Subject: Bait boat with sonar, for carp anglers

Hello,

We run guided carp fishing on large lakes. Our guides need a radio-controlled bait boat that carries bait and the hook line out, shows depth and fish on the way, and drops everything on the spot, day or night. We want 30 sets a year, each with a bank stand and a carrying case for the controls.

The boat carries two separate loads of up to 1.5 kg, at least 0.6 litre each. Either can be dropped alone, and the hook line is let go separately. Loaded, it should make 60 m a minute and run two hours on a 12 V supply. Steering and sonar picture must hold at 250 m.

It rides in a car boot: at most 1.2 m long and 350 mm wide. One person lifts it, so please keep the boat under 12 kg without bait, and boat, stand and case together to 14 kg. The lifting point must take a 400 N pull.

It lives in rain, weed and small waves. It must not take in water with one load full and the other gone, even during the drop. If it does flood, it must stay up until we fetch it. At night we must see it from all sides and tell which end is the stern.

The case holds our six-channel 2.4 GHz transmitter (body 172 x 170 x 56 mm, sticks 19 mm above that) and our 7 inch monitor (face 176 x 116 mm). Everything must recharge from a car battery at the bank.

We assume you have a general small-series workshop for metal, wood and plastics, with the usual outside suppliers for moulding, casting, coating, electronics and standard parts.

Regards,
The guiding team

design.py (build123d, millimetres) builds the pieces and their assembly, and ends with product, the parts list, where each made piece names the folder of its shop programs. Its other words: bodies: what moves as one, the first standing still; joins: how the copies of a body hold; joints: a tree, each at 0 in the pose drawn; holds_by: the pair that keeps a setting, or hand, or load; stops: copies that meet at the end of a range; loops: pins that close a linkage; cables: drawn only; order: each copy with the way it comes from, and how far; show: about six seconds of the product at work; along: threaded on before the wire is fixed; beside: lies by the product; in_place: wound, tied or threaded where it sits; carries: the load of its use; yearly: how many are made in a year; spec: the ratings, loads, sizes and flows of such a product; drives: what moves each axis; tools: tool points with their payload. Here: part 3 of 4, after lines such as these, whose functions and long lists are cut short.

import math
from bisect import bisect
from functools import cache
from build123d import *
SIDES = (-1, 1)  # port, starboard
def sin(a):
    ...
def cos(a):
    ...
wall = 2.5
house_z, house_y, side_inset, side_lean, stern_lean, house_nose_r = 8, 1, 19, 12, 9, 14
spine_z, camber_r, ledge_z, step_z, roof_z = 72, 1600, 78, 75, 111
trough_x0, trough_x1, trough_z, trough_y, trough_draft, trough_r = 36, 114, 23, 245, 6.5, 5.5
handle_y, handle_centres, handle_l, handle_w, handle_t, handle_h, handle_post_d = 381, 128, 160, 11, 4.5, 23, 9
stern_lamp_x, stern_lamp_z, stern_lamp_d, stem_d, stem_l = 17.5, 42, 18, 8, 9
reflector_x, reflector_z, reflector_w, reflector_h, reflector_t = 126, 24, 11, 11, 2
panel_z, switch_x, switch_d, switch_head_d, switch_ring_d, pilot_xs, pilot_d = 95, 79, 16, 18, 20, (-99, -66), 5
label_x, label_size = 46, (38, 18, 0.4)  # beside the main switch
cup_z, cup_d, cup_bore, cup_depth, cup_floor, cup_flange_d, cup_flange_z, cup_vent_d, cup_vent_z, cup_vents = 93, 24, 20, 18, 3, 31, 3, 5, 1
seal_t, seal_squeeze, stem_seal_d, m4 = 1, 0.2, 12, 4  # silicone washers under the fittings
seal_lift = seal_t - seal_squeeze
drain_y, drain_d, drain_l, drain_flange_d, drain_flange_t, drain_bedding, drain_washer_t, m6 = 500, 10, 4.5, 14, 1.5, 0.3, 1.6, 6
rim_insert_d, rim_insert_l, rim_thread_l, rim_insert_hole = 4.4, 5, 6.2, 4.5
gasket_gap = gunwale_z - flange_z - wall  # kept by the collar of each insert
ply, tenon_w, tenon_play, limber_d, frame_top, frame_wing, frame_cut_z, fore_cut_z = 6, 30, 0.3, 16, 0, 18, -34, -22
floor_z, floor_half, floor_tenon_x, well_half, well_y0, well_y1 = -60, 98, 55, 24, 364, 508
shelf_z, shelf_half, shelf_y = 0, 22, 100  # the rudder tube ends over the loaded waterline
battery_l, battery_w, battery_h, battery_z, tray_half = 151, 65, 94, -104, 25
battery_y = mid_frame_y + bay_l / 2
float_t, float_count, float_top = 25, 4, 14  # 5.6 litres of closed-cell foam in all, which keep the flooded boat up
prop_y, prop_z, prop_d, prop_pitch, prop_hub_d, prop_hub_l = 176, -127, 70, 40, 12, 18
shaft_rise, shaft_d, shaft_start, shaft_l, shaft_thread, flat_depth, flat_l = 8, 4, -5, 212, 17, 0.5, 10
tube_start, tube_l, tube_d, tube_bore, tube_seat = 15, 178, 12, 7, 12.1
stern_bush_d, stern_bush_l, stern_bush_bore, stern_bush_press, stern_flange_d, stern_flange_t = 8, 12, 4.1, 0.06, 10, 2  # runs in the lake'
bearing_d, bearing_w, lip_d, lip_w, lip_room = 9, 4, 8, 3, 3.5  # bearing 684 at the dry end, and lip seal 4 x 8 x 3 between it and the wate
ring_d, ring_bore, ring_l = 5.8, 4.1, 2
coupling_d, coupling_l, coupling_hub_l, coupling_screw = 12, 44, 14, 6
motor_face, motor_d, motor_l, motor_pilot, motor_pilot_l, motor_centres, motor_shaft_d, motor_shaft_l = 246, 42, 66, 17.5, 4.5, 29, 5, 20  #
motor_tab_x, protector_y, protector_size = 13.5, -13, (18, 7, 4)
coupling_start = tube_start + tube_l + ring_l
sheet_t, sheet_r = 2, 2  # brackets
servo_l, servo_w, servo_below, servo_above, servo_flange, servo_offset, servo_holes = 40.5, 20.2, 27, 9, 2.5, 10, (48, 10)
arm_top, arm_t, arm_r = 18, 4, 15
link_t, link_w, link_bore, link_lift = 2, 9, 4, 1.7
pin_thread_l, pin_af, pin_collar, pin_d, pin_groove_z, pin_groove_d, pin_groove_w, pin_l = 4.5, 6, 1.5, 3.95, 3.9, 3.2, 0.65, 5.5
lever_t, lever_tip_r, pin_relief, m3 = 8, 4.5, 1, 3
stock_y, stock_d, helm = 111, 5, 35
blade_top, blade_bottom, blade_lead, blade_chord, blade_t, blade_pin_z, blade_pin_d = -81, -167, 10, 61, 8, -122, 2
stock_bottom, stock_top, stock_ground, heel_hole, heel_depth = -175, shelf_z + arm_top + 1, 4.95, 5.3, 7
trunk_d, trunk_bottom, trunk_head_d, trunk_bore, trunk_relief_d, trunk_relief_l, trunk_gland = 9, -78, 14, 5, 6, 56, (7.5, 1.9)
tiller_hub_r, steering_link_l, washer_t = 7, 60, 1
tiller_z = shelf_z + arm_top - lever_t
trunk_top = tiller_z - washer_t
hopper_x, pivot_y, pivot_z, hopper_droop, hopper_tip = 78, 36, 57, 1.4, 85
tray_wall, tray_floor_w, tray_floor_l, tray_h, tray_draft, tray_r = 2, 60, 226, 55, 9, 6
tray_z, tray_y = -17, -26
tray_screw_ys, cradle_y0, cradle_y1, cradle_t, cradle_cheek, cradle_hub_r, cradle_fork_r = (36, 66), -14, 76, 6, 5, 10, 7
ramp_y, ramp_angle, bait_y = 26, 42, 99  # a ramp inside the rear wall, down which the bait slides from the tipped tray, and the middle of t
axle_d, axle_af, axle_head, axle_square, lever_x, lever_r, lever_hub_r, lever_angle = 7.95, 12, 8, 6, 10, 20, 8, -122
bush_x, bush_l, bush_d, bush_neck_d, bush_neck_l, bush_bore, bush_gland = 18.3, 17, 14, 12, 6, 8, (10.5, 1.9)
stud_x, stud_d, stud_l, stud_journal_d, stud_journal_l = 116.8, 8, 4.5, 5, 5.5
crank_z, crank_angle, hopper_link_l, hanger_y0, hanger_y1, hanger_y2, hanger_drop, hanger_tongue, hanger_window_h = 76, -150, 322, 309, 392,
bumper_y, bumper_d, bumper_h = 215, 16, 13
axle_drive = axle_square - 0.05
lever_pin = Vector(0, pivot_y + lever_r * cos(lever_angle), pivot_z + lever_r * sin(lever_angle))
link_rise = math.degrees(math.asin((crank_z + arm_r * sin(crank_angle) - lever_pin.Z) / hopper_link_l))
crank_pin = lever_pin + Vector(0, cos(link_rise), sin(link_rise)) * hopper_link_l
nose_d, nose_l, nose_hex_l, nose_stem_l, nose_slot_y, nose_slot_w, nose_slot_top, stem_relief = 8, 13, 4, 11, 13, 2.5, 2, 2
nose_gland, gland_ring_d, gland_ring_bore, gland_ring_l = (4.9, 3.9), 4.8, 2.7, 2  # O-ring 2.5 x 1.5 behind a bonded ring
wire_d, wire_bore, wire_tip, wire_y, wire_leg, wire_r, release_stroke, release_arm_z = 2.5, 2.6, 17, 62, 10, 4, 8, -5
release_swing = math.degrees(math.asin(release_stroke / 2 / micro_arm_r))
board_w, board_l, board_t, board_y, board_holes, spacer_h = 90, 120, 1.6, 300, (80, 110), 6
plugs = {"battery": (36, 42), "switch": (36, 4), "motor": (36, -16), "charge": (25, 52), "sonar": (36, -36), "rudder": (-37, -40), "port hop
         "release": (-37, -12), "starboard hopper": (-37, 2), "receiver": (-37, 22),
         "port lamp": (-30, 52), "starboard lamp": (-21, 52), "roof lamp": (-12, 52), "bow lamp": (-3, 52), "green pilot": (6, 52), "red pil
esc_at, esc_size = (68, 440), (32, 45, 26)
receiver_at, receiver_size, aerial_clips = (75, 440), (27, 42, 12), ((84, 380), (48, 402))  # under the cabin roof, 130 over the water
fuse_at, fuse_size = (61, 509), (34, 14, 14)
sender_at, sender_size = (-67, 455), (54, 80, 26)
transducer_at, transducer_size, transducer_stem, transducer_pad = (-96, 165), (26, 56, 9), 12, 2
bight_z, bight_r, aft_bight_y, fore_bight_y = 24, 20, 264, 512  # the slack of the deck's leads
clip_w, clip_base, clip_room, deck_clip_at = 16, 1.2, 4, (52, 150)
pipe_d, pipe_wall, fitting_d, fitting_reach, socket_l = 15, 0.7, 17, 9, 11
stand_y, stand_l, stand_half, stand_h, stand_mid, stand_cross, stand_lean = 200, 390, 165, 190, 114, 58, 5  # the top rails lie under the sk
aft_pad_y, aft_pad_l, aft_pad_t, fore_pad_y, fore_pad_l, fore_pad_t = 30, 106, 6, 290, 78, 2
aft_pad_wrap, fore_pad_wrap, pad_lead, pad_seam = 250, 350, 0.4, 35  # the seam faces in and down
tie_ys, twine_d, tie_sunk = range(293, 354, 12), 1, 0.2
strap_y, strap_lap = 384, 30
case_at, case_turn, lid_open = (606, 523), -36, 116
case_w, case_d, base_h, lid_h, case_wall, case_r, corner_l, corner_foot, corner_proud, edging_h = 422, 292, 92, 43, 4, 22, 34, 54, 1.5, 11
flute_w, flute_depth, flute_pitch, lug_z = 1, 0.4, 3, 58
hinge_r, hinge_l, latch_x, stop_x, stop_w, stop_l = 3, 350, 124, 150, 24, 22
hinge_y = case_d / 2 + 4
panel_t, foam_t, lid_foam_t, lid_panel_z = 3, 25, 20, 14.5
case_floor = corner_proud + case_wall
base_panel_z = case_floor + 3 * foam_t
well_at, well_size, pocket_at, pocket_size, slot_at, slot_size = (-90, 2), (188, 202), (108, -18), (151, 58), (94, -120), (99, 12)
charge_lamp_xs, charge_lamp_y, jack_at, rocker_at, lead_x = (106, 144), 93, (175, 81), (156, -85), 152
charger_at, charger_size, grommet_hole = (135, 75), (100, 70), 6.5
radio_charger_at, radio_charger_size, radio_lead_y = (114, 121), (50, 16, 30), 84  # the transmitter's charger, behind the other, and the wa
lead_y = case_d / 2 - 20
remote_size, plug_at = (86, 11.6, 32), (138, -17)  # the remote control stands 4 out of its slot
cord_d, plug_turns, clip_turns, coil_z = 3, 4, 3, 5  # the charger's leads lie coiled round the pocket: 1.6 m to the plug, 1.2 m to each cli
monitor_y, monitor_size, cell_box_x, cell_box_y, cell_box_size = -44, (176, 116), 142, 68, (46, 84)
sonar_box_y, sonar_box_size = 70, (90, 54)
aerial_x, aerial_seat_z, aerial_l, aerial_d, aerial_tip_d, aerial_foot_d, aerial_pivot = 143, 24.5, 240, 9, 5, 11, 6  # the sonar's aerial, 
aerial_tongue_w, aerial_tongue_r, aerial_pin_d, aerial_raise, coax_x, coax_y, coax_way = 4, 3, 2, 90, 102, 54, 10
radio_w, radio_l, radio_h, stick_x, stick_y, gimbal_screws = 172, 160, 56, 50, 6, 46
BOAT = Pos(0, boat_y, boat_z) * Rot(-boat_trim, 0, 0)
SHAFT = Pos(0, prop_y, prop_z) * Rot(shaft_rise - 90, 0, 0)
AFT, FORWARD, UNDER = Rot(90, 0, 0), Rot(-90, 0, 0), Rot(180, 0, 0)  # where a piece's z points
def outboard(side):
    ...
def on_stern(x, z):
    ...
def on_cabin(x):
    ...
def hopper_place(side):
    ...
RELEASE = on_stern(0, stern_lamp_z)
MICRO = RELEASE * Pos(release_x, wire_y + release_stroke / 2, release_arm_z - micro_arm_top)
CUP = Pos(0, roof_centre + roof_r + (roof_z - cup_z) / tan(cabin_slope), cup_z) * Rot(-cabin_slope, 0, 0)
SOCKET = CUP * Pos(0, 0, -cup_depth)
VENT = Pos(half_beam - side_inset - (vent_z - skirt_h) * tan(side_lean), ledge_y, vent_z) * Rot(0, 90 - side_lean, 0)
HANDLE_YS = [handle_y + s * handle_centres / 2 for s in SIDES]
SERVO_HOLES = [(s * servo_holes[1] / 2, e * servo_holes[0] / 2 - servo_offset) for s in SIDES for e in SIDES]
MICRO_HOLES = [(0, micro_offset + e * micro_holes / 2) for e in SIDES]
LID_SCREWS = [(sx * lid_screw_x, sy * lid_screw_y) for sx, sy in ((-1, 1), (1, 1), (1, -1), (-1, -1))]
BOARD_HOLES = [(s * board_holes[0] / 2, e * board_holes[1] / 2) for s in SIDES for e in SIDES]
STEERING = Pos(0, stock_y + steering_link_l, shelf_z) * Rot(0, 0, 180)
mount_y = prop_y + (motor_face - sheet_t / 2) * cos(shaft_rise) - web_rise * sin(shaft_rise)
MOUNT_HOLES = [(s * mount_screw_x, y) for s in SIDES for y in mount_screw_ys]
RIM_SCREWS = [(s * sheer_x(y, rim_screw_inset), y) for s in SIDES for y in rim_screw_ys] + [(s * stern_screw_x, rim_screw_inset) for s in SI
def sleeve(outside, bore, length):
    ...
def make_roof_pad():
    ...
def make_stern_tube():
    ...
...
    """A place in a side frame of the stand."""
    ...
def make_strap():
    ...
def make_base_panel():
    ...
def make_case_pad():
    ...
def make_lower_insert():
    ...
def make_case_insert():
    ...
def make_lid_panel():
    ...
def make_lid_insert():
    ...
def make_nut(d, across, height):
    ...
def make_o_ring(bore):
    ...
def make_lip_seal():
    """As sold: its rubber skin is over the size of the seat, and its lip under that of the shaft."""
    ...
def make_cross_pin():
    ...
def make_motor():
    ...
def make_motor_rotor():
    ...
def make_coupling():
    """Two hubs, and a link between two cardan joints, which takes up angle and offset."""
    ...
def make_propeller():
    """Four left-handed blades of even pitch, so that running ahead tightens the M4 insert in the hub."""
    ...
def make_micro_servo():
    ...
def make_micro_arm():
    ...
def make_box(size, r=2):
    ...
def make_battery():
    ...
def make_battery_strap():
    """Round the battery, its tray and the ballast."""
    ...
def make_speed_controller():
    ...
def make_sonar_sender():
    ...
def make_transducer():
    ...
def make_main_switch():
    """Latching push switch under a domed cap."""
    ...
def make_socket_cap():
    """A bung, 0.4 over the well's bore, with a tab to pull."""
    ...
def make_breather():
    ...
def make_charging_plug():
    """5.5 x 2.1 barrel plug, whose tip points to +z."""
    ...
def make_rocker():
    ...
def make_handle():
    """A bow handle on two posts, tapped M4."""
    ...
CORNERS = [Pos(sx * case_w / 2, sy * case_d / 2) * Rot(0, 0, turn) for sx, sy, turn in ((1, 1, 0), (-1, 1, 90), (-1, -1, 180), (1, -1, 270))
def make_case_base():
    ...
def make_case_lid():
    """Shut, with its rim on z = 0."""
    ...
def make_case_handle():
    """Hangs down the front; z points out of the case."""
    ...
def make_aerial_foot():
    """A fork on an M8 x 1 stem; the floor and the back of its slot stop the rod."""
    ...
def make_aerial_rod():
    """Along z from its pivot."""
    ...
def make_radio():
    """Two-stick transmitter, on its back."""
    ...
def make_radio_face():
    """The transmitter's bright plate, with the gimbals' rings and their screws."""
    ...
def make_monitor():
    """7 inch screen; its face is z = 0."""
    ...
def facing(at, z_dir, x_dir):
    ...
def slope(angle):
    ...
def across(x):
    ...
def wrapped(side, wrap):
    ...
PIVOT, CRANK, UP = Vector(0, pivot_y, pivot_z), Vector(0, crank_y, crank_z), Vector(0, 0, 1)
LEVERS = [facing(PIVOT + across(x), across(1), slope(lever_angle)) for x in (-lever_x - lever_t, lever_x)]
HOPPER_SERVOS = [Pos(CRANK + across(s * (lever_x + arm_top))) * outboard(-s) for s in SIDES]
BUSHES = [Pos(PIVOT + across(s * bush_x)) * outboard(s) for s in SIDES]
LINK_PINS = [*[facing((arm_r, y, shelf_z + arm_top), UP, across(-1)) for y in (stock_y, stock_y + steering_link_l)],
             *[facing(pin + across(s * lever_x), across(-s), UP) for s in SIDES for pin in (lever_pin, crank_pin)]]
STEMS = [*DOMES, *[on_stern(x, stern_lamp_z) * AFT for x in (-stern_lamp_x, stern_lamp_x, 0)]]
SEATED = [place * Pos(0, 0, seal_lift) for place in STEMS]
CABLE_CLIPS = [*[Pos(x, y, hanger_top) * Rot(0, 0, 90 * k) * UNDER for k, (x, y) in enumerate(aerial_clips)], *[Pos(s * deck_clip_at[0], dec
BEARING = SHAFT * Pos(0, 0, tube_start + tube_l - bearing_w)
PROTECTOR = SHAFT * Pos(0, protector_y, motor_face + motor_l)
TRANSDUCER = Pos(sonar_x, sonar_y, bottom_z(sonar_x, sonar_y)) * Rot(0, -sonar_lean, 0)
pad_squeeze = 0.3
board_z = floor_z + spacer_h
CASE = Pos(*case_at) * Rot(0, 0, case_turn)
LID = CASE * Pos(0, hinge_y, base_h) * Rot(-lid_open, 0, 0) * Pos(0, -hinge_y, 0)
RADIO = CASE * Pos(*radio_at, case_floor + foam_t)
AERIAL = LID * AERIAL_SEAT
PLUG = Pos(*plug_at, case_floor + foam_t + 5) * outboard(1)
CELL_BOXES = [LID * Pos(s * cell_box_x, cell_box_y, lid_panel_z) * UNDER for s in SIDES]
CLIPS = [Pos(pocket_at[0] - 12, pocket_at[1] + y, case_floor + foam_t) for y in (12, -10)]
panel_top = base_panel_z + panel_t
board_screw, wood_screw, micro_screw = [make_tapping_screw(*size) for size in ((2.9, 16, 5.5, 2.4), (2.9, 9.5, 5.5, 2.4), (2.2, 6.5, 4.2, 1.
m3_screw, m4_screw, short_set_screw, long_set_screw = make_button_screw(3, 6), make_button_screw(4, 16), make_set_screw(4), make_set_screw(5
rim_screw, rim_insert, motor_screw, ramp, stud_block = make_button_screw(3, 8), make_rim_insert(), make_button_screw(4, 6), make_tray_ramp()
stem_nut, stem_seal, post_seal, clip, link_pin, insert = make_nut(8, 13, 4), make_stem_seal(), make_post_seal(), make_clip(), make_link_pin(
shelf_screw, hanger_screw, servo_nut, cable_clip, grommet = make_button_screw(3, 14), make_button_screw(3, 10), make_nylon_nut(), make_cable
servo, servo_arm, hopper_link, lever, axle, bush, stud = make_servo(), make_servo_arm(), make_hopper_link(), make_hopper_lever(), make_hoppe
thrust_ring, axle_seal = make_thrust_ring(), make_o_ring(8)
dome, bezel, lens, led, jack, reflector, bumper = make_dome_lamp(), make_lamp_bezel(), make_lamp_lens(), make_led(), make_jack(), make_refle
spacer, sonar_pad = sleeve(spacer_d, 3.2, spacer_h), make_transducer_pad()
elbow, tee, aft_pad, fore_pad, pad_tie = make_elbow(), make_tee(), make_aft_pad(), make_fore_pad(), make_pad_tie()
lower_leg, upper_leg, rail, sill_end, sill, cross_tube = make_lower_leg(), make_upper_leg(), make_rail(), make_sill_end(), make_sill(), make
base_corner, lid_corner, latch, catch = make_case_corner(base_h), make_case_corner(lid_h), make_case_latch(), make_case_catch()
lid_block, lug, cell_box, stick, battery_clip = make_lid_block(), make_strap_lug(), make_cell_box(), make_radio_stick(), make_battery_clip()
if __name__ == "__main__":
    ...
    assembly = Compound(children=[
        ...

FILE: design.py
        BOAT * SHAFT * Pos(0, 0, tube_start) * make_stern_tube(),  # Stern tube-1
        BOAT * SHAFT * Pos(0, 0, tube_start) * make_stern_bush(),  # Stern bush-1
        BOAT * BEARING * sleeve(bearing_d, 5.9, bearing_w),  # Bearing outer ring-1
        BOAT * BEARING * sleeve(5.6, shaft_d, bearing_w),  # Bearing inner ring-1
        BOAT * BEARING * Pos(0, 0, -lip_room) * make_lip_seal(),  # Shaft seal-1
        BOAT * SHAFT * Pos(0, 0, shaft_start) * make_propeller_shaft(),  # Propeller shaft-1
        *[BOAT * SHAFT * Pos(0, 0, z) * thrust_ring for z in (tube_start - stern_flange_t - ring_l, tube_start + tube_l)],  # Thrust ring
        BOAT * SHAFT * make_propeller(),  # Propeller-1
        BOAT * SHAFT * Pos(0, 0, prop_hub_l / 2) * make_nut(4, 7, 2),  # Lock nut-1
        BOAT * SHAFT * Pos(0, 0, coupling_start) * make_coupling(),  # Coupling-1
        *[BOAT * SHAFT * Pos(0, -flat - 4, coupling_start + z) * AFT * short_set_screw for flat, z in ((shaft_d / 2 - flat_depth, coupling_screw), (motor_shaft_d / 2 - flat_depth, coupling_l - coupling_screw))],  # Coupling screw
        BOAT * SHAFT * Pos(0, 0, motor_face) * make_motor(),  # Motor-1
        BOAT * SHAFT * Pos(0, 0, motor_face) * make_motor_rotor(),  # Motor rotor-1
        BOAT * PROTECTOR * make_box(protector_size),  # Motor protector-1
        BOAT * Pos(0, mount_y, floor_z) * make_motor_mount(),  # Motor mount-1
        *[BOAT * SHAFT * Pos(s * motor_centres / 2, 0, motor_face - sheet_t) * UNDER * motor_screw for s in SIDES],  # Motor screw
        *[BOAT * Pos(x, mount_y + y, floor_z + sheet_t) * wood_screw for x, y in MOUNT_HOLES],  # Mount screw

        BOAT * Pos(0, stock_y, 0) * make_rudder_blade(),  # Rudder blade-1
        BOAT * Pos(0, stock_y, stock_bottom) * make_rudder_stock(),  # Rudder stock-1
        BOAT * Pos(-blade_t / 2, stock_y, blade_pin_z) * outboard(1) * make_cross_pin(),  # Blade pin-1
        BOAT * Pos(0, stock_y, trunk_bottom) * make_rudder_tube(),  # Rudder tube-1
        BOAT * Pos(0, stock_y, trunk_top - trunk_gland[1] / 2) * make_o_ring(stock_d),  # Rudder seal-1
        BOAT * Pos(0, stock_y, trunk_top) * sleeve(10, 5.3, washer_t),  # Rudder washer-1
        BOAT * Pos(0, stock_y, tiller_z) * make_tiller(),  # Tiller-1
        BOAT * Pos(flat_depth - stock_d / 2 - 5, stock_y, tiller_z + lever_t / 2) * outboard(-1) * long_set_screw,  # Lever screw-1
        BOAT * STEERING * servo,  # Rudder servo-1
        BOAT * STEERING * Rot(0, 0, 180) * servo_arm,  # Rudder servo arm-1
        *[BOAT * STEERING * Pos(x, y, servo_flange) * shelf_screw for x, y in SERVO_HOLES],  # Shelf screw
        *[BOAT * STEERING * Pos(x, y, -ply) * UNDER * servo_nut for x, y in SERVO_HOLES],  # Shelf nut
        BOAT * LINK_PINS[0] * Pos(0, 0, link_lift) * Rot(0, 0, -90) * make_steering_link(),  # Steering link-1
        *[BOAT * place * link_pin for place in LINK_PINS],  # Link pin
        *[BOAT * place * Pos(0, 0, pin_groove_z + 0.02) * clip for place in LINK_PINS],  # Link clip

        BOAT * hopper_place(-1) * make_port_hopper(),  # Port hopper-1
        BOAT * hopper_place(1) * make_starboard_hopper(),  # Starboard hopper-1
        *[BOAT * hopper_place(s) * RAMP * ramp for s in SIDES],  # Tray ramp
        BOAT * hopper_place(-1) * make_port_cradle(),  # Port cradle-1
        BOAT * hopper_place(1) * make_starboard_cradle(),  # Starboard cradle-1
        *[BOAT * hopper_place(s) * Pos(0, y, tray_z) * insert for s in SIDES for y in tray_screw_ys],  # Cradle insert
        *[BOAT * hopper_place(s) * Pos(0, y, tray_z + tray_wall) * m3_screw for s in SIDES for y in tray_screw_ys],  # Tray screw
        BOAT * make_pivot_block(),  # Pivot block-1
        *[BOAT * place * bush for place in BUSHES],  # Axle bush
        *[BOAT * place * Pos(0, 0, bush_l - bush_gland[1] / 2) * axle_seal for place in BUSHES],  # Axle seal
        *[BOAT * facing(PIVOT + across(s * lever_x), across(s), slope(lever_angle)) * axle for s in SIDES],  # Hopper axle
        *[BOAT * Pos(PIVOT + across(s * stud_x)) * outboard(s) * stud for s in SIDES],  # Pivot stud
        *[BOAT * Pos(0, pivot_y, 0) * Rot(0, 0, 90 - 90 * s) * stud_block for s in SIDES],  # Stud block
        *[BOAT * place * lever for place in LEVERS],  # Hopper lever
        *[BOAT * place * Pos(0, axle_drive / 2 + 5, lever_t / 2) * FORWARD * long_set_screw for place in LEVERS],  # Lever screw
        *[BOAT * facing(lever_pin + across(s * (lever_x - link_lift)), across(-s), slope(link_rise)) * hopper_link for s in SIDES],  # Hopper link
        BOAT * Pos(0, 0, hanger_top) * make_roof_pad(),  # Roof pad-1
        BOAT * Pos(0, 0, hanger_top) * make_servo_hanger(),  # Servo hanger-1
        *[BOAT * place * servo for place in HOPPER_SERVOS],  # Hopper servo
        *[BOAT * facing(place.position, across(-s), slope(crank_angle)) * servo_arm for s, place in zip(SIDES, HOPPER_SERVOS)],  # Hopper servo arm
        *[BOAT * place * Pos(x, y) * UNDER * hanger_screw for place in HOPPER_SERVOS for x, y in SERVO_HOLES],  # Hanger screw
        *[BOAT * place * Pos(x, y, servo_flange + sheet_t) * servo_nut for place in HOPPER_SERVOS for x, y in SERVO_HOLES],  # Hanger nut
        *[BOAT * Pos(s * hopper_x, bumper_y, trough_z) * bumper for s in SIDES],  # Bumper

        BOAT * SEATED[4] * make_release_nose(),  # Release nose-1
        BOAT * SEATED[4] * Pos(0, 0, (gland_ring_l + nose_gland[1]) / 2 - nose_stem_l) * make_o_ring(wire_d),  # Pin seal-1
        BOAT * SEATED[4] * Pos(0, 0, -nose_stem_l) * make_gland_ring(),  # Gland ring-1
        BOAT * RELEASE * make_release_pin(),  # Release pin-1
        BOAT * MICRO * make_micro_servo(),  # Release servo-1
        BOAT * MICRO * Rot(0, 0, 180 + release_swing) * make_micro_arm(),  # Release servo arm-1
        *[BOAT * MICRO * Pos(x, y) * UNDER * micro_screw for x, y in MICRO_HOLES],  # Release screw

        BOAT * Pos(0, handle_y, roof_z + seal_lift) * make_handle(),  # Handle-1
        *[BOAT * Pos(0, y, roof_z - seal_squeeze) * post_seal for y in HANDLE_YS],  # Post seal
        *[BOAT * Pos(0, y, hanger_top - sheet_t) * UNDER * m4_screw for y in HANDLE_YS],  # Handle screw
        *[BOAT * place * dome for place in SEATED[:2]],  # Dome lamp
        *[BOAT * place * bezel for place in SEATED[2:4]],  # Stern lamp
        *[BOAT * place * lens for place in SEATED[2:4]],  # Stern lamp lens
        *[BOAT * place * Pos(0, 0, -seal_squeeze) * stem_seal for place in STEMS],  # Stem seal

        *[BOAT * place * Pos(0, 0, -wall) * UNDER * stem_nut for place in STEMS],  # Stem nut
        *[BOAT * on_stern(s * reflector_x, reflector_z) * AFT * reflector for s in SIDES],  # Reflector
        BOAT * on_cabin(switch_x) * Pos(0, 0, -seal_squeeze) * make_switch_ring(),  # Switch ring-1
        BOAT * on_cabin(switch_x) * Pos(0, 0, seal_lift) * make_main_switch(),  # Main switch-1
        BOAT * on_cabin(switch_x) * Pos(0, 0, -wall) * UNDER * make_nut(switch_d, 19, 3),  # Switch nut-1
        BOAT * on_cabin(label_x) * make_box(label_size),  # Switch label-1
        BOAT * on_cabin(pilot_xs[0]) * Pos(0, 0, -wall - 1) * led,  # Green LED-1
        BOAT * on_cabin(pilot_xs[1]) * Pos(0, 0, -wall - 1) * led,  # Red LED-1
        BOAT * CUP * make_socket_well(),  # Socket well-1
        BOAT * SOCKET * jack,  # Charging socket-1
        BOAT * SOCKET * Pos(0, 0, -cup_floor) * UNDER * stem_nut,  # Stem nut-6
        BOAT * CUP * make_socket_cap(),  # Socket cap-1
        BOAT * VENT * Pos(0, 0, -wall) * UNDER * make_breather(),  # Breather-1

        BOAT * Pos(0, battery_y, battery_z) * make_battery(),  # Battery-1
        BOAT * Pos(0, battery_y, battery_z) * make_battery_strap(),  # Battery strap-1
        BOAT * Pos(0, board_y, board_z) * make_power_board(),  # Power board-1
        *[BOAT * Pos(x, board_y + y, floor_z) * spacer for x, y in BOARD_HOLES],  # Spacer
        *[BOAT * Pos(x, board_y + y, board_z + board_t) * board_screw for x, y in BOARD_HOLES],  # Board screw
        BOAT * Pos(*esc_at, floor_z) * make_speed_controller(),  # Speed controller-1
        BOAT * Pos(*fuse_at, floor_z) * make_box(fuse_size),  # Fuse holder-1
        BOAT * Pos(*receiver_at, hanger_top) * UNDER * make_box(receiver_size),  # Receiver-1
        BOAT * Pos(*sender_at, floor_z) * make_sonar_sender(),  # Sonar sender-1
        BOAT * TRANSDUCER * Pos(0, 0, pad_squeeze - transducer_pad) * make_transducer(),  # Transducer-1
        *[BOAT * TRANSDUCER * Pos(0, 0, z) * sonar_pad for z in (pad_squeeze - transducer_pad, wall - pad_squeeze)],  # Transducer pad
        BOAT * TRANSDUCER * Pos(0, 0, wall + transducer_pad - pad_squeeze) * make_nut(transducer_stem, 18, 6),  # Large nut-1
        *[BOAT * place * cable_clip for place in CABLE_CLIPS],  # Cable clip

        *[on_stand(s, y, z) * Rot(*turn) * elbow for s in SIDES for y, z, turn in ((0, 0, (0, 0, 0)), (0, stand_h, (0, 180, 0)), (stand_l, 0, (0, 0, 180)), (stand_l, stand_h, (180, 0, 0)))],  # Elbow
        *[on_stand(s, y, stand_mid) * Rot(0, 0, turn) * tee for s in SIDES for y, turn in ((0, 0), (stand_l, 180))],  # Tee
        *[facing(on_stand(s, y, 0).position, (0, 1, 0), (0, 0, -s)) * tee for s in SIDES for y in (stand_cross, stand_l - stand_cross)],  # Tee
        *[on_stand(s, y, fitting_reach) * lower_leg for s in SIDES for y in (0, stand_l)],  # Lower leg
        *[on_stand(s, y, stand_mid + fitting_reach) * upper_leg for s in SIDES for y in (0, stand_l)],  # Upper leg
        *[on_stand(s, fitting_reach, z) * FORWARD * rail for s in SIDES for z in (stand_mid, stand_h)],  # Rail
        *[on_stand(s, y + fitting_reach, 0) * FORWARD * sill_end for s in SIDES for y in (0, stand_l - stand_cross)],  # Sill end
        *[on_stand(s, stand_cross + fitting_reach, 0) * FORWARD * sill for s in SIDES],  # Sill
        *[Pos(on_stand(-1, y, 0).position + across(fitting_reach)) * outboard(1) * cross_tube for y in (stand_cross, stand_l - stand_cross)],  # Cross tube
        *[on_stand(s, aft_pad_y + aft_pad_l / 2, stand_h) * wrapped(s, aft_pad_wrap) * aft_pad for s in SIDES],  # Aft pad
        *[on_stand(s, fore_pad_y + fore_pad_l / 2, stand_h) * wrapped(s, fore_pad_wrap) * fore_pad for s in SIDES],  # Fore pad
        *[on_stand(s, y, stand_h) * AFT * pad_tie for s in SIDES for y in tie_ys],  # Pad tie
        BOAT * Pos(0, strap_y, roof_z) * make_strap(),  # Strap-1

        CASE * make_case_base(),  # Case base-1
        *[CASE * place * base_corner for place in CORNERS],  # Base corner
        CASE * Pos(0, -case_d / 2, base_h - edging_h - 1) * AFT * make_case_handle(),  # Case handle-1
        *[CASE * Pos(s * latch_x, -case_d / 2 - 1, base_h) * AFT * latch for s in SIDES],  # Case latch
        *[CASE * facing((s * case_w / 2, 0, lug_z), across(s), (0, 1, 0)) * lug for s in SIDES],  # Strap lug
        LID * make_case_lid(),  # Case lid-1
        *[LID * Pos(0, 0, lid_h) * Rot(0, 180, 0) * place * lid_corner for place in CORNERS],  # Lid corner
        *[LID * Pos(s * latch_x, -case_d / 2 - 1, edging_h / 2) * AFT * catch for s in SIDES],  # Case catch
        AERIAL * make_aerial_foot(),  # Aerial foot-1
        AERIAL * Pos(0, 0, aerial_pivot) * outboard(-1) * make_aerial_rod(),  # Aerial rod-1
        CASE * Pos(0, 0, case_floor) * make_case_pad(),  # Case pad-1
        CASE * Pos(0, 0, case_floor + foam_t) * make_lower_insert(),  # Lower insert-1
        CASE * Pos(0, 0, case_floor + 2 * foam_t) * make_case_insert(),  # Case insert-1
        CASE * Pos(0, 0, base_panel_z) * make_base_panel(),  # Base panel-1
        CASE * Pos(*charger_at, case_floor + foam_t) * make_box((*charger_size, 25)),  # Charger-1
        CASE * Pos(*radio_charger_at, case_floor + foam_t) * make_box(radio_charger_size),  # Transmitter charger-1
        CASE * Pos(charge_lamp_xs[0], charge_lamp_y, base_panel_z - 1) * led,  # Green LED-2
        CASE * Pos(charge_lamp_xs[1], charge_lamp_y, base_panel_z - 1) * led,  # Red LED-2
        CASE * Pos(*jack_at, panel_top) * jack,  # Charging socket-2
        CASE * Pos(*jack_at, base_panel_z) * UNDER * stem_nut,  # Stem nut-7
        AERIAL * Pos(0, 0, -case_wall) * UNDER * stem_nut,  # Stem nut-8
        CASE * Pos(*rocker_at, panel_top) * make_rocker(),  # Case switch-1
        *[place * grommet for place in (CASE * Pos(lead_x, lead_y, base_panel_z), LID * Pos(lead_x, lead_y, lid_panel_z))],  # Grommet
        CASE * Pos(*slot_at, case_floor + 2 * foam_t) * make_box(remote_size, 5),  # Monitor remote-1
        CASE * PLUG * make_charging_plug(),  # Charging plug-1
        CASE * CLIPS[0] * battery_clip,  # Red clip-1
        CASE * CLIPS[1] * battery_clip,  # Black clip-1
        RADIO * make_radio(),  # Transmitter-1
        RADIO * Pos(0, 0, radio_h) * make_radio_face(),  # Transmitter face-1
        *[RADIO * Pos(s * stick_x, stick_y, radio_h) * stick for s in SIDES],  # Transmitter stick
        LID * Pos(0, 0, lid_panel_z + panel_t) * make_lid_insert(),  # Lid insert-1
        LID * Pos(0, 0, lid_panel_z) * make_lid_panel(),  # Lid panel-1
        *[LID * Pos(x, y - lid_foam_t / 2, lid_panel_z + panel_t + lid_foam_t / 2) * FORWARD * lid_block for x, y in LID_SCREWS],  # Lid block
        *[LID * Pos(x, y, lid_panel_z) * UNDER * wood_screw for x, y in LID_SCREWS],  # Lid screw
        LID * Pos(0, monitor_y, lid_panel_z) * UNDER * make_monitor(),  # Monitor-1
        LID * Pos(0, sonar_box_y, lid_panel_z + panel_t) * make_box((*sonar_box_size, lid_foam_t)),  # Sonar receiver-1
        *[place * cell_box for place in CELL_BOXES],  # Cell box
        *[place * Pos(0, cell_box_size[1] / 2 - 7, 1.5) * m3_screw for place in CELL_BOXES],  # Cell box screw
    ])


# ---------------------------------------------------------------- the product


def point(p, frame=BOAT):
    return list((frame * Pos(Vector(p))).position)


def way(v, frame=BOAT):
    return list(Vector(point(v, frame)) - frame.position)


def copies(name, *numbers):
    return [f"{name}-{k}" for k in numbers]


def first(name, count):
    return copies(name, *range(1, count + 1))


def made(name, material, finish, **more):
    return {name: {"folder": name.lower().replace(" ", "_"), "material": material, "finish": finish, **more}}


def bought(name, what, finish=None, material=None, grams=None, **more):
    given = {"bought": what, "finish": finish, "material": material, "grams": grams, **more}
    return {name: {k: v for k, v in given.items() if v is not None}}


def thread(male, d, pitch, start, end):
    return {"male": male, "d": d, "pitch": pitch, "from": list(start), "to": list(end)}


def put(names, v=None, travel=30, frame=BOAT):
    step = {"put": [names] if isinstance(names, str) else names}
    return step if v is None else {**step, "from": way(Vector(v).normalized(), frame), "travel": travel}


def put_by(names, *moves):
    return {"put": [names] if isinstance(names, str) else names, "path": [way(v) for v in moves]}


def group(name, *steps):
    return {"group": name, "steps": list(steps)}


def joined(how, to, *names):
    return [[name, to, how] for name in names]


def hinge(name, on, at, axis, **more):
    return {"name": name, "type": "hinge", "on": on, "moves": name, "at": point(at), "axis": way(axis), **more}


def lead(d, colour, *points, frame=BOAT, body="frame"):
    points = [Vector(p) for p in points]
    ways = [(b - a).normalized() for a, b in zip(points, points[1:])]
    return {"d": d, "finish": f"{colour} rubber", "through": [[body, point(p, frame), way((a + b).normalized(), frame)] for p, a, b in zip(points, ways[:1] + ways, ways + ways[-1:])]}


def cores(d, colours, spread, *points, **more):
    """Wires that run side by side."""
    return [lead(d, colour, *[Vector(p) + Vector(spread) * (k - (len(colours) - 1) / 2) for p in points], **more) for k, colour in enumerate(colours)]


def plugged(name, d, colours, spread, *points, rise=24):
    """Wires from the pins of a plug on the board; its pins run along the board's nearest edge."""
    x, y = plugs[name]
    pitch = (AHEAD if abs(x) > board_w / 2 - 10 else across(1)) * (5 if name in ("battery", "switch", "motor") else 2.5)
    places = [k - (len(colours) - 1) / 2 for k in range(len(colours))]
    return [lead(d, colour, *[Vector(x, board_y + y, board_z + board_t + z) + pitch * k for z in (0, rise)], *[Vector(p) + Vector(spread) * k for p in points]) for k, colour in zip(places, colours)]


def bight(x, y, turn):
    """Slack in a lead: it runs ahead (turn = 1) or astern (-1) as far as y, and comes back higher up."""
    return [(x, y + turn * bight_r * (cos(a) - 1), bight_z + bight_r * sin(a)) for a in range(-90, 91, 45)]


def coiled(colour, layer, turns, *tail):
    """A lead from the charger, in turns round the wall of the case's pocket, each on the one before."""
    reach, r, z = (pocket_size[0] - pocket_size[1]) / 2, pocket_size[1] / 2 - cord_d, pad_top + coil_z + layer * cord_d
    half = [(reach - 12, r), (12 - reach, r), *[(-reach - r * sin(a), r * cos(a)) for a in range(0, 181, 45)]]
    ring = half + [(-x, -y) for x, y in half]
    coil = [(pocket_at[0] + x, pocket_at[1] + y, z + cord_d * k / len(ring)) for k, (x, y) in enumerate(ring * turns)]
    return lead(cord_d, colour, (rocker_at[0], charger_front, pad_top + coil_z + 2 * layer), (rocker_at[0] - 1, charger_front - 16, (pad_top + coil_z + 2 * layer + z) / 2),
                (rocker_at[0] - 8, coil[0][1] + 3, z), *coil, *tail, frame=CASE)


def behind(place, *depths, x=0):
    return [(place * Pos(x, 0, -d)).position for d in depths]


def out_of(place):
    return Plane(place).z_dir


YELLOW, WHITE, STEEL, ALU, BRASS, BLACK = "#f2dc0a plastic", "white plastic", "stainless steel", "aluminium", "brass", "black plastic"
CASE_UNIT = "aluminium tool case 425 x 295 x 135 with stop hinges, corners, latches and handle"
RADIO_UNIT = "Futaba six-channel 2.4 GHz transmitter, with rechargeable 2 Ah NiMH pack"
MOTOR_UNIT = "brushed DC motor 775, 12 V, 3300 rpm, 25 W, with fan and suppression capacitors"
BEARING_UNIT = "stainless ball bearing 684-2RS, 4 x 9 x 4"
RUDDER_SERVO = "waterproof standard servo 6 V, 6 kg cm, with aluminium arm"
HOPPER_SERVO = "waterproof wide-angle metal-gear servo 6 V, 25 kg cm, 135 degrees on 1 to 2 ms, with overload cut-out and aluminium arm"
RELEASE_SERVO = "micro servo 6 V, 2 kg cm, with slotted arm"
AERIAL_UNIT = "folding rod aerial 2.4 GHz, 240 long, with friction hinge, M8 x 1 foot and 0.3 m of coax to an SMA plug"
LAMP_UNIT = "red LED lamp 12 V 0.3 W, M8 x 1 stem"
ARM_THREAD = [thread(False, 3, 0.5, (arm_r, 0, arm_top), (arm_r, 0, arm_top - arm_t))]
STEM_THREAD = [thread(True, stem_d, 1, (0, 0, 0), (0, 0, -stem_l))]
DOWN, AHEAD, ASTERN, ALONG = -UP, Vector(0, 1, 0), Vector(0, -1, 0), slope(shaft_rise)
WORLD, PAIR, RIBBON = Location(), ("red", "black"), ("brown", "red", "orange")
NAMED = {-1: "port", 1: "starboard"}


def hopper_bodies(s):
    k, name = (s + 3) // 2, NAMED[s]
    return {
        f"{name} hopper": [f"{name.title()} hopper-1", f"{name.title()} cradle-1", f"Tray ramp-{k}", f"Hopper axle-{k}", f"Hopper lever-{k}", f"Lever screw-{k + 1}", f"Link pin-{2 * k + 1}", f"Link clip-{2 * k + 1}",
                           *copies("Cradle insert", 2 * k - 1, 2 * k), *copies("Tray screw", 2 * k - 1, 2 * k)],
        f"{name} crank": [f"Hopper servo arm-{k}", f"Link pin-{2 * k + 2}", f"Link clip-{2 * k + 2}"],
        f"{name} link": [f"Hopper link-{k}"],
    }


def hopper_joints(s):
    name = NAMED[s]
    return [hinge(f"{name} hopper", "frame", PIVOT + across(s * hopper_x), across(1), range=[0, hopper_tip]),
            hinge(f"{name} crank", "frame", CRANK + across(s * lever_x), across(1)),
            hinge(f"{name} link", f"{name} crank", crank_pin + across(s * (lever_x - link_lift - link_t / 2)), across(1))]


def pivot_steps(s):
    k, name, out = (s + 3) // 2, NAMED[s], across(s)
    return [put(f"Axle bush-{k}", out, 22), put(f"Axle seal-{k}", out, 10), put(f"Stud block-{k}", DOWN, 65), put(f"Pivot stud-{k}", -out, 16),
            group(f"{name} cradle", put(f"{name.title()} cradle-1"), put(copies("Cradle insert", 2 * k - 1, 2 * k), slope(90 - hopper_droop), 10)),
            put(f"@{name} cradle", slope(90 - hopper_droop), 60),
            group(f"{name} lever", put(f"Hopper lever-{k}"), put(f"Link pin-{2 * k + 1}", -out, 10)), put(f"@{name} lever", DOWN, 80),
            put_by(f"Hopper axle-{k}", out * 42, UP * 40), put(f"Lever screw-{k + 1}", slope(lever_angle + 90), 10)]


def servo_steps(s):
    k, out = (s + 3) // 2, across(s)
    four = range(4 * k - 3, 4 * k + 1)
    return [put([f"Hopper servo-{k}", f"Hopper servo arm-{k}"], out, 30), put(copies("Hanger screw", *four), out, 12), put(copies("Hanger nut", *four), -out, 7), put_by(f"Link pin-{2 * k + 2}", -out * 5, DOWN * 30)]


def stem_steps(k, fitting, travel=15):
    """A fitting goes through the deck on its seal, and takes its nut inside."""
    out = out_of(STEMS[k - 1])
    return [put(f"Stem seal-{k}", out, 5), put(fitting, out, travel), put(f"Stem nut-{k}", -out, 12)]


def side_frame(s):
    """Steps and soldered joints of one side of the stand."""
    k, steps, pairs = (s + 1) // 2, [], []
    ends = [(f"Elbow-{4 * k + 2 * e + 1}", f"Lower leg-{2 * k + e + 1}", f"Tee-{2 * k + e + 1}", f"Upper leg-{2 * k + e + 1}", f"Elbow-{4 * k + 2 * e + 2}") for e in (0, 1)]
    sill_run, rails = [f"Sill end-{2 * k + 1}", f"Tee-{2 * k + 5}", f"Sill-{k + 1}", f"Tee-{2 * k + 6}", f"Sill end-{2 * k + 2}"], copies("Rail", 2 * k + 1, 2 * k + 2)
    for e, leg in enumerate(ends):
        steps.append(group(f"{NAMED[s]} leg {e + 1}", put(leg[0]), *[put(name, UP, 15, on_stand(s, 0, 0)) for name in leg[1:]]))
        pairs += [*zip(leg, leg[1:]), (rails[0], leg[2]), (rails[1], leg[4]), (sill_run[-e], leg[0])]
    steps += [put(f"@{NAMED[s]} leg 1"), *[put(name, AHEAD, 15, WORLD) for name in (*sill_run, rails, f"@{NAMED[s]} leg 2")]]
    return group(f"{NAMED[s]} side", *steps), pairs + list(zip(sill_run, sill_run[1:]))


FLOATS = [*first("Float block", float_count), *first("Bow float", float_count)]
WING_FLOATS = copies("Side float", 11, 12, 13, 14)
STAND_PAIRS = [*side_frame(-1)[1], *side_frame(1)[1], *[(f"Cross tube-{e}", f"Tee-{k + e}") for e in (1, 2) for k in (4, 6)]]
esc_x, esc_y = esc_at
sender_x, sender_y = sender_at
receiver_x, receiver_y = receiver_at
fuse_x, fuse_y, fuse_z = *fuse_at, floor_z + fuse_size[2] / 2
esc_aft, esc_fore, sender_aft = esc_y - esc_size[1] / 2, esc_y + esc_size[1] / 2, sender_y - sender_size[1] / 2
battery_tab_y, battery_top = battery_y + 12 - battery_l / 2, battery_z + battery_h + 6
motor_tab = [SHAFT * Pos(x, 0, motor_face + motor_l + 6) for x in (motor_tab_x, -motor_tab_x)]
protector_tab = [PROTECTOR * Pos(x, 0, protector_size[2]) for x in (-5, 5)]
lid_floor, pad_top = lid_panel_z + panel_t + lid_foam_t / 2, case_floor + foam_t
charger_front = charger_at[1] - charger_size[1] / 2
plug_coil_top = pad_top + coil_z + plug_turns * cord_d
radio_lead_z = pad_top + foam_t + 2
clip_lift = clip_base + clip_room / 2
receiver_z, receiver_aft, aerial_z = hanger_top - receiver_size[2] / 2, receiver_y - receiver_size[1] / 2, hanger_top - clip_lift
RIM_INSERTS, TIES = first("Rim insert", len(RIM_SCREWS)), first("Pad tie", 2 * len(tie_ys))

product = {
    "name": "Bait boat with stand and sonar case",
    "yearly": 30,
    "pieces": {
        **made("Hull", "ASA", WHITE), **made("Deck", "ASA", YELLOW), **made("Port hopper", "ASA", YELLOW), **made("Starboard hopper", "ASA", YELLOW),
        **made("Tray ramp", "ASA", YELLOW), **made("Ballast bar", "mild steel S235", "dark grey paint"), **made("Battery tray", "mild steel S235", "dark grey paint"),
        **made("Stud block", "PA12", WHITE), **made("Socket well", "PA12", WHITE),
        **made("Skeg", "ASA", WHITE), **made("Rudder blade", "PA12", "white paint"), **made("Deck gasket", "foam", "black rubber"),
        **{k: v for name in ("Gunwale", "Aft frame", "Mid frame", "Fore frame", "Floor", "Steering shelf", "Roof pad") for k, v in made(name, "plywood", "plywood").items()},
        **{k: v for name in ("Float block", "Bow float", "Side float") for k, v in made(name, "foam", "#9fc4e0 plastic").items()},
        **made("Stern tube", "brass C360", "nickel"), **made("Thrust ring", "brass C360", BRASS), **made("Stern bush", "acetal (POM)", WHITE), **made("Gland ring", "brass C360", BRASS),
        **made("Propeller shaft", "stainless steel 316", STEEL, threads=[thread(True, shaft_d, 0.7, (0, 0, 0), (0, 0, shaft_thread))]),
        **made("Motor mount", "aluminium 5052-H32", ALU), **made("Servo hanger", "aluminium 5052-H32", ALU),
        **made("Rudder stock", "stainless steel 316", STEEL), **made("Rudder tube", "brass C360", BRASS),
        **made("Tiller", "aluminium 6061-T6", ALU, threads=[thread(False, 3, 0.5, (arm_r, 0, lever_t), (arm_r, 0, 0))]),
        **made("Hopper lever", "aluminium 6061-T6", ALU, threads=[thread(False, 3, 0.5, (lever_r, 0, lever_t), (lever_r, 0, 0))]),
        **made("Link pin", "stainless steel 303", STEEL, threads=[thread(True, m3, 0.5, (0, 0, -pin_relief), (0, 0, -pin_thread_l))]),
        **made("Steering link", "brass C260", BRASS), **made("Hopper link", "brass C260", BRASS),
        **made("Port cradle", "PA12", "#f2dc0a paint"), **made("Starboard cradle", "PA12", "#f2dc0a paint"), **made("Pivot block", "PA12", WHITE),
        **made("Hopper axle", "stainless steel 303", STEEL), **made("Axle bush", "brass C360", BRASS), **made("Pivot stud", "stainless steel 303", STEEL),
        **made("Release nose", "stainless steel 303", STEEL, threads=[thread(True, stem_d, 1, (0, 0, -stem_relief), (0, 0, -nose_stem_l))]), **made("Release pin", "stainless steel 304", STEEL),
        **made("Reflector", "acrylic", "#b01818 plastic"), **made("Switch ring", "silicone", "#d02a1e rubber"), **made("Power board", "FR4", "green plastic"),
        **made("Stem seal", "silicone", "black rubber"), **made("Post seal", "silicone", "black rubber"),
        **{k: v for name in PIPES for k, v in made(name, "copper", "white paint").items()},
        **made("Aft pad", "foam", "black rubber"), **made("Fore pad", "rubber EPDM", "black rubber"), **made("Strap", "fabric", "black fabric"),
        **made("Base panel", "ABS", "#24262c plastic"), **made("Lid panel", "ABS", "#24262c plastic"),
        **made("Case pad", "foam", "black rubber"), **made("Lower insert", "foam", "black rubber"), **made("Case insert", "foam", "black rubber"), **made("Lid insert", "foam", "black rubber"),
        **made("Lid block", "beech", "beech"),

        **{name: {"bought": size, "finish": STEEL, "material": "stainless steel 304"} for size, names in {
            "ISO7380 M3x8": ("Rim screw",), "ISO7380 M4x6": ("Motor screw",), "ISO7380 M6x8": ("Drain screw",), "TAPPING 2.9x16": ("Board screw",), "TAPPING 2.9x9.5": ("Mount screw",), "TAPPING 2.2x6.5": ("Release screw",),
            "ISO7380 M3x6": ("Tray screw", "Cell box screw"), "ISO7380 M4x16": ("Handle screw",), "ISO4026 M3x4": ("Coupling screw",), "ISO4026 M3x5": ("Lever screw",),
            "ISO7380 M3x14": ("Shelf screw",), "ISO7380 M3x10": ("Hanger screw",), "ISO10511 M3": ("Shelf nut", "Hanger nut"),
            "ISO4035 M4": ("Lock nut",), "ISO4035 M8x1": ("Stem nut",), "ISO4035 M12x1": ("Large nut",), "DIN6799 3.2": ("Link clip",)}.items() for name in names},
        **bought("Rudder seal", "ORING 5x1.5", material="rubber NBR"), **bought("Axle seal", "ORING 8x1.5", material="rubber NBR"), **bought("Pin seal", "ORING 2.5x1.5", material="rubber NBR"),
        **bought("Rudder washer", "NYLON M5"), **bought("Drain washer", "NYLON M6"), **bought("Cradle insert", "INSERT M3x4"), **bought("Lid screw", "TAPPING 2.9x9.5", "blackened steel"),
        **bought("Rim insert", "closed-end flanged brass insert M3, knurled", BRASS, "brass C360", 0.7, threads=[thread(False, m3, 0.5, (0, 0, -gasket_gap), (0, 0, rim_thread_l - gasket_gap))]),
        **bought("Stern fillet", "thickened methacrylate resin, a waterproof bonding paste for ASA and wood, for gaps to 10 mm", WHITE, "resin", 22),
        **bought("Drain insert", "flanged brass insert M6, knurled", BRASS, "brass C360", 3.5, threads=[thread(False, m6, 1, (0, 0, -drain_flange_t), (0, 0, drain_l))]),
        **bought("Green LED", "LED 5", "green plastic"), **bought("Red LED", "LED 5", "red plastic"), **bought("Charging socket", "JACK 5.5x2.1"), **bought("Case switch", "SWITCH rocker"),
        **bought("Blade pin", "slotted spring pin ISO 8752, 2 x 8", STEEL, "stainless spring steel 301", 0.12),
        **bought("Bearing outer ring", BEARING_UNIT, STEEL, "stainless steel 420", 0.8), **bought("Bearing inner ring", BEARING_UNIT, STEEL, "stainless steel 420", 0.3),
        **bought("Shaft seal", "radial shaft seal 4 x 8 x 3", "black rubber", "rubber NBR", 0.3),
        **bought("Bumper", "self-adhesive rubber bumper 16 x 13", "black rubber", "rubber EPDM", 2.5),
        **bought("Spacer", "nylon spacer 6 x 3.2 x 6", WHITE, "PA6", 0.2), **bought("Pad tie", "polyester twine 1", "#d8c840 fabric", "fabric", 0.1),
        **bought("Cable clip", "self-adhesive cable clip 16 x 16", WHITE, "PA6", 0.6), **bought("Grommet", "rubber grommet for a 3 lead, 6.5 hole, 3 panel", "black rubber", "rubber EPDM", 0.3),
        **bought("Socket cap", "rubber bung for a 20 hole, with pull tab", "#f2dc0a rubber", "rubber EPDM", 2.5),
        **bought("Breather", "self-adhesive membrane vent IP67, 12 across, on polyester", WHITE, "PET", 0.1),
        **bought("Switch label", "self-adhesive laminated label 38 x 18, printed SWITCH OFF BEFORE CLEARING WEED", WHITE, "PET", 0.4),
        **bought("Coupling", "double cardan coupling for shafts of 4 and 5, 12 x 44", BRASS, "brass C360", 24,
                 threads=[thread(False, m3, 0.5, (0, -coupling_d / 2, z), (0, -d / 2, z)) for d, z in ((shaft_d, coupling_screw), (motor_shaft_d, coupling_l - coupling_screw))]),
        **bought("Propeller", "four-blade left-hand propeller 70 mm, pitch 40, M4", BLACK, "PA6-GF30", 10, threads=[thread(False, shaft_d, 0.7, (0, 0, prop_hub_l / 2), (0, 0, shaft_start - 2))]),
        **bought("Motor", MOTOR_UNIT, "zinc steel", "mild steel S235", 345, threads=[thread(False, m4, 0.7, (s * motor_centres / 2, 0, 0), (s * motor_centres / 2, 0, 5)) for s in SIDES]),
        **bought("Motor rotor", MOTOR_UNIT, STEEL, "stainless steel 420", 5), **bought("Motor protector", "self-resetting thermal motor protector, 12 V 5 A, 90 C", "zinc steel", "steel DC01", 2),
        **bought("Rudder servo", RUDDER_SERVO, BLACK, "PA6-GF30", 40), **bought("Rudder servo arm", RUDDER_SERVO, "red paint", "aluminium 6061-T6", 4, threads=ARM_THREAD),
        **bought("Hopper servo", HOPPER_SERVO, BLACK, "PA6-GF30", 58), **bought("Hopper servo arm", HOPPER_SERVO, "red paint", "aluminium 6061-T6", 4, threads=ARM_THREAD),
        **bought("Release servo", RELEASE_SERVO, "blue plastic", "ABS", 13), **bought("Release servo arm", RELEASE_SERVO, WHITE, "PA6", 1),
        **bought("Battery", "sealed lead-acid battery 12 V 9 Ah, 151 x 65 x 94", "dark grey plastic", "ABS", 2650),
        **bought("Battery strap", "hook-and-loop strap 20 x 400", "black fabric", "fabric", 8), **bought("Fuse holder", "sealed in-line holder with 20 A blade fuse", BLACK, "PVC", 12),
        **bought("Speed controller", "waterproof reversing speed controller for brushed motors, 6 to 16 V, 40 A, which after power-up starts only from neutral", "red paint", "aluminium 6063-T6", 55),
        **bought("Receiver", "Futaba six-channel 2.4 GHz receiver, 6 V, with fail-safe and two aerials", BLACK, "ABS", 12),
        **bought("Sonar sender", "sonar sender 12 V 2 W, 2.4 GHz, with aerial", BLACK, "aluminium 6063-T6", 120),
        **bought("Transducer", "through-hull sonar transducer 115 kHz, M12 x 1 stem", BLACK, "ABS", 45, threads=[thread(True, transducer_stem, 1, (0, 0, 0), (0, 0, 24))]),
        **bought("Transducer pad", "rubber hull pad for sonar transducer", "black rubber", "rubber EPDM", 2.5),
        **bought("Handle", "stainless bow handle, 128 centres, M4", STEEL, "stainless steel 304", 60, threads=[thread(False, 4, 0.7, (0, s * handle_centres / 2, 0), (0, s * handle_centres / 2, 7.5)) for s in SIDES]),
        **bought("Dome lamp", "clear LED lamp 12 V 0.5 W, M8 x 1 stem", "#e6e8e4 plastic", "PC", 8, threads=STEM_THREAD),
        **bought("Stern lamp", LAMP_UNIT, "chrome", "brass C360", 6, threads=STEM_THREAD), **bought("Stern lamp lens", LAMP_UNIT, "#a01414 plastic", "PC", 1),
        **bought("Main switch", "sealed latching push switch 12 V 20 A, M16 x 1", "chrome", "stainless steel 304", 22, threads=[thread(True, switch_d, 1, (0, 0, 0), (0, 0, -10))]),
        **bought("Switch nut", "panel nut M16 x 1, 19 across flats", "nickel", "brass C360", 2.6, threads=[thread(False, switch_d, 1, (0, 0, 0), (0, 0, 3))]),
        **bought("Elbow", "copper capillary elbow 15 mm", "white paint", "copper", 18), **bought("Tee", "copper capillary tee 15 mm", "white paint", "copper", 26),
        **bought("Case base", CASE_UNIT, ALU, "aluminium 5052-H32", 720), **bought("Case lid", CASE_UNIT, ALU, "aluminium 5052-H32", 540),
        **bought("Base corner", CASE_UNIT, BLACK, "ABS", 28), **bought("Lid corner", CASE_UNIT, BLACK, "ABS", 16), **bought("Case handle", CASE_UNIT, BLACK, "ABS", 45),
        **bought("Case latch", CASE_UNIT, "chrome", "steel DC01", 25), **bought("Case catch", CASE_UNIT, "chrome", "steel DC01", 7),
        **bought("Strap lug", CASE_UNIT, "chrome", "steel DC01", 4),
        **bought("Transmitter", RADIO_UNIT, "dark grey plastic", "ABS", 560), **bought("Transmitter face", RADIO_UNIT, "chrome", "ABS", 28), **bought("Transmitter stick", RADIO_UNIT, ALU, "aluminium 6061-T6", 2),
        **bought("Monitor", "7 inch LCD monitor 12 V 6 W", BLACK, "ABS", 340), **bought("Monitor remote", "remote control for the monitor", "dark grey plastic", "ABS", 25),
        **bought("Sonar receiver", "sonar receiver 12 V 1 W, 2.4 GHz, with SMA aerial socket and video output", BLACK, "ABS", 70),
        **bought("Aerial foot", AERIAL_UNIT, BLACK, "brass C360", 10, threads=STEM_THREAD), **bought("Aerial rod", AERIAL_UNIT, BLACK, "ABS", 14),
        **bought("Cell box", "panel battery box with two LiFePO4 cells 18650, 6.4 V 1.8 Ah, with protection and thermistor", "#24262c plastic", "ABS", 110, threads=[thread(False, 3, 0.5, (0, cell_box_size[1] / 2 - 7, 1.5), (0, cell_box_size[1] / 2 - 7, -6.5))]),
        **bought("Charger", "automatic two-bank charger module, 12 V 3 A in, each bank 14.4 V 1 A, for lead-acid and LiFePO4", BLACK, "ABS", 110),
        **bought("Transmitter charger", "automatic NiMH charger module, 12 V in, 4 to 8 cells at 0.5 A, with lead and plug for the transmitter", BLACK, "ABS", 35),
        **bought("Charging plug", "barrel plug 5.5 x 2.1, 3 A, on a two-core lead of 1.6 m", BLACK, "PVC", 6),
        **bought("Red clip", "insulated battery clip 30 A, red, on a lead of 1.2 m", "red plastic", "PVC", 22),
        **bought("Black clip", "insulated battery clip 30 A, black, on a lead of 1.2 m", BLACK, "PVC", 22),
    },
    "bodies": {
        "frame": ["Hull-1"],
        "propeller": ["Propeller shaft-1", "Propeller-1", "Lock nut-1", "Coupling-1", "Motor rotor-1", *first("Thrust ring", 2), "Bearing inner ring-1", *first("Coupling screw", 2)],
        "rudder": ["Rudder blade-1", "Rudder stock-1", "Blade pin-1", "Tiller-1", "Lever screw-1", "Link pin-1", "Link clip-1"],
        "rudder crank": ["Rudder servo arm-1", "Link pin-2", "Link clip-2"],
        "rudder link": ["Steering link-1"],
        **hopper_bodies(-1), **hopper_bodies(1),
        "rig release": ["Release pin-1"],
        "release crank": ["Release servo arm-1"],
        "lid": ["Case lid-1", "Lid insert-1", "Lid panel-1", "Monitor-1", "Sonar receiver-1", *first("Lid corner", 4), *first("Case catch", 2), *first("Cell box", 2), *first("Cell box screw", 2), "Grommet-2",
                *first("Lid block", 4), *first("Lid screw", 4), "Aerial foot-1", "Stem nut-8"],
        "aerial": ["Aerial rod-1"],
    },
    # The drives' screws and the link pins are set with thread locker, and the stern tube is packed with grease. The propeller shaft and the rudder stock draw out once their set screws and the blade's pin are out.
    "joins": [
        *joined("glue", "Hull-1", "Skeg-1", "Aft frame-1", "Mid frame-1", "Fore frame-1", "Rudder tube-1", "Drain insert-1"),
        *joined("glue", "Ballast bar-1", "Mid frame-1", "Fore frame-1", "Battery tray-1"), *joined("glue", "Gunwale-1", "Deck gasket-1", *RIM_INSERTS),
        *joined("glue", "Stern fillet-1", "Deck-1", "Gunwale-1"),
        *joined("glue", "Aft frame-1", "Floor-1", "Steering shelf-1", *copies("Side float", 1, 2, 5, 6), *WING_FLOATS), *joined("glue", "Mid frame-1", "Floor-1", "Battery tray-1", *copies("Side float", 3, 4, 7, 8)),
        *joined("glue", "Fore frame-1", "Battery tray-1", "Float block-1", *copies("Side float", 3, 4, 7, 8)), *joined("glue", "Side float-9", "Deck-1", "Side float-10"),
        *[[a, b, "glue"] for a, b in zip(FLOATS, FLOATS[1:])],
        ["Rudder tube-1", "Steering shelf-1", "glue"], ["Stern tube-1", "Skeg-1", "glue"], ["Gland ring-1", "Release nose-1", "glue"],
        *joined("press", "Stern tube-1", "Stern bush-1", "Shaft seal-1", "Bearing outer ring-1"), ["Motor protector-1", "Motor-1", "glue"],
        ["Bearing inner ring-1", "Propeller shaft-1", "glue"],  # a low-strength retaining compound, which lets the shaft be pushed out
        *joined("press", "Blade pin-1", "Rudder stock-1", "Rudder blade-1"), ["Socket cap-1", "Socket well-1", "press"],
        *joined("glue", "Floor-1", "Speed controller-1", "Fuse holder-1", "Sonar sender-1"), ["Receiver-1", "Roof pad-1", "glue"],  # on self-adhesive hook-and-loop tape, so that they pull off
        *joined("glue", "Roof pad-1", *copies("Cable clip", 1, 2)), *joined("glue", "Deck-1", *copies("Cable clip", 3, 4)),
        *joined("tie", "Battery strap-1", "Battery-1", "Ballast bar-1"),  # closed by hook and loop
        *joined("glue", "Deck-1", "Gunwale-1", "Roof pad-1", "Pivot block-1", "Green LED-1", "Red LED-1", *first("Axle bush", 2), *first("Pivot stud", 2), *first("Bumper", 2), *first("Reflector", 2)),
        *joined("glue", "Deck-1", "Socket well-1", "Breather-1", "Switch label-1", *first("Stud block", 2)), *joined("glue", "Pivot block-1", *first("Axle bush", 2)),
        *[[f"Pivot stud-{k}", f"Stud block-{k}", "glue"] for k in (1, 2)], ["Tray ramp-1", "Port hopper-1", "glue"], ["Tray ramp-2", "Starboard hopper-1", "glue"],
        *joined("press", "Port cradle-1", *copies("Cradle insert", 1, 2)), *joined("press", "Starboard cradle-1", *copies("Cradle insert", 3, 4)),  # knurled, and melted in with a hot tip
        *[[a, b, "solder"] for a, b in STAND_PAIRS],
        *[[f"{pad} pad-{k}", f"Rail-{2 * k}", "glue"] for pad in ("Aft", "Fore") for k in (1, 2)], *[[tie, f"Fore pad-{k // len(tie_ys) + 1}", "tie"] for k, tie in enumerate(TIES)],
        *[["Deck-1", f"{pad} pad-{k}", "rests"] for pad in ("Aft", "Fore") for k in (1, 2)],
        *joined("tie", "Strap-1", "Deck-1", *copies("Rail", 1, 3)),  # each end closes on itself by hook and loop
        *joined("glue", "Case pad-1", "Case base-1", "Lower insert-1"), ["Case insert-1", "Lower insert-1", "glue"], ["Lid insert-1", "Case lid-1", "glue"],
        ["Charger-1", "Case pad-1", "glue"], ["Transmitter charger-1", "Case pad-1", "glue"], ["Base panel-1", "Case insert-1", "glue"],  # hook-and-loop tape
        *[[f"Lid block-{k}", f"Lid corner-{k}", "glue"] for k in range(1, 5)],
        *joined("glue", "Case lid-1", "Monitor-1", "Sonar receiver-1"),  # hook-and-loop tape
        *joined("glue", "Base panel-1", "Green LED-2", "Red LED-2"), *joined("glue", "Lid panel-1", *first("Cell box", 2)),
        *joined("snap", "Base panel-1", "Case switch-1", "Grommet-1"), ["Grommet-2", "Lid panel-1", "snap"],
        *[[name, "Case pad-1", "rests"] for name in ("Transmitter-1", "Charging plug-1", "Red clip-1", "Black clip-1")], ["Monitor remote-1", "Lower insert-1", "rests"],
    ],

    "joints": [
        hinge("propeller", "frame", SHAFT.position, -ALONG),
        hinge("rudder", "frame", (0, stock_y, shelf_z), UP, range=[-helm, helm]),
        hinge("rudder crank", "frame", STEERING.position, UP),
        hinge("rudder link", "rudder crank", LINK_PINS[1].position, UP),
        *hopper_joints(-1), *hopper_joints(1),
        {"name": "rig release", "type": "slide", "on": "frame", "moves": "rig release", "at": point(RELEASE.position), "axis": way(slope(-stern_lean)), "range": [0, release_stroke]},
        hinge("release crank", "frame", MICRO.position, out_of(MICRO)),
        {"name": "lid", "type": "hinge", "on": "frame", "moves": "lid", "at": point((0, hinge_y, base_h), CASE), "axis": way(across(1), CASE), "range": [0, lid_open], "holds_by": "hand"},
        {"name": "aerial", "type": "hinge", "on": "lid", "moves": "aerial", "at": point((0, 0, aerial_pivot), AERIAL), "axis": way(AHEAD, AERIAL), "range": [0, aerial_raise],
         "holds_by": ["Aerial rod-1", "Aerial foot-1"]},
    ],
    "stops": [*[{"joint": "lid", "at": at, "between": ["Case lid-1", "Case base-1"]} for at in (0, lid_open)],
              *[{"joint": "aerial", "at": at, "between": ["Aerial rod-1", "Aerial foot-1"]} for at in (0, aerial_raise)]],
    "loops": [
        {"between": ["rudder link", "rudder"], "at": point(LINK_PINS[0].position), "axis": way(UP)},
        *[{"between": [f"{NAMED[s]} link", f"{NAMED[s]} hopper"], "at": point(lever_pin + across(s * (lever_x - link_lift - link_t / 2))), "axis": way(across(1))} for s in SIDES],
        {"between": ["release crank", "rig release"], "type": "slot", "at": point((0, wire_y, release_arm_z - 1), BOAT * RELEASE), "axis": way(UP, BOAT * RELEASE),
         "along": way((cos(release_swing), sin(release_swing), 0), BOAT * RELEASE)},
    ],
    # The motor turns the propeller at 2650 rpm with 0.058 N m and 2 A, for about 70 m a minute: 22% of its stall current, and 7 W of heat.
    # A hopper's linkage multiplies the servo's 2.45 N m by 2.5 at the start, where a full tray asks 1.6, and by 1.33 at the least, for which the drive is rated. The whole tip takes 127 of the servo's 135 degrees.
    "drives": [
        {"joint": "propeller", "by": ["Motor-1", "Motor rotor-1"], "rated": 0.07, "peak": 0.3, "speed": 15900},
        {"joint": "rudder", "by": ["Rudder servo-1", "Rudder servo arm-1"], "rated": 0.29, "peak": 0.58, "speed": 300},
        *[{"joint": f"{NAMED[s]} hopper", "by": [f"Hopper servo-{k}", f"Hopper servo arm-{k}"], "rated": 1.6, "peak": 3.2, "speed": 90} for k, s in enumerate(SIDES, 1)],
        {"joint": "rig release", "by": ["Release servo-1", "Release servo arm-1"], "rated": 7, "peak": 14, "speed": 80},
    ],
    # Afloat, at 10.6 kg: with 1.5 kg in each tray the boat trims 3 degrees by the stern, and the flange is 11 over the water; with 1.5 kg in one it heels under 11 degrees, and the flange's
    # low corner is 6 over it, and just awash while that tray tips. With 0.8 kg in one it heels 5 degrees. The battery lies forward to keep the loaded stern up, so the handle balances the boat with its bait.
    "tools": [{"on": f"{NAMED[s].title()} hopper-1", "at": point((0, bait_y, tray_z + tray_h / 2), BOAT * hopper_place(s)), "payload_kg": 1.5} for s in SIDES],
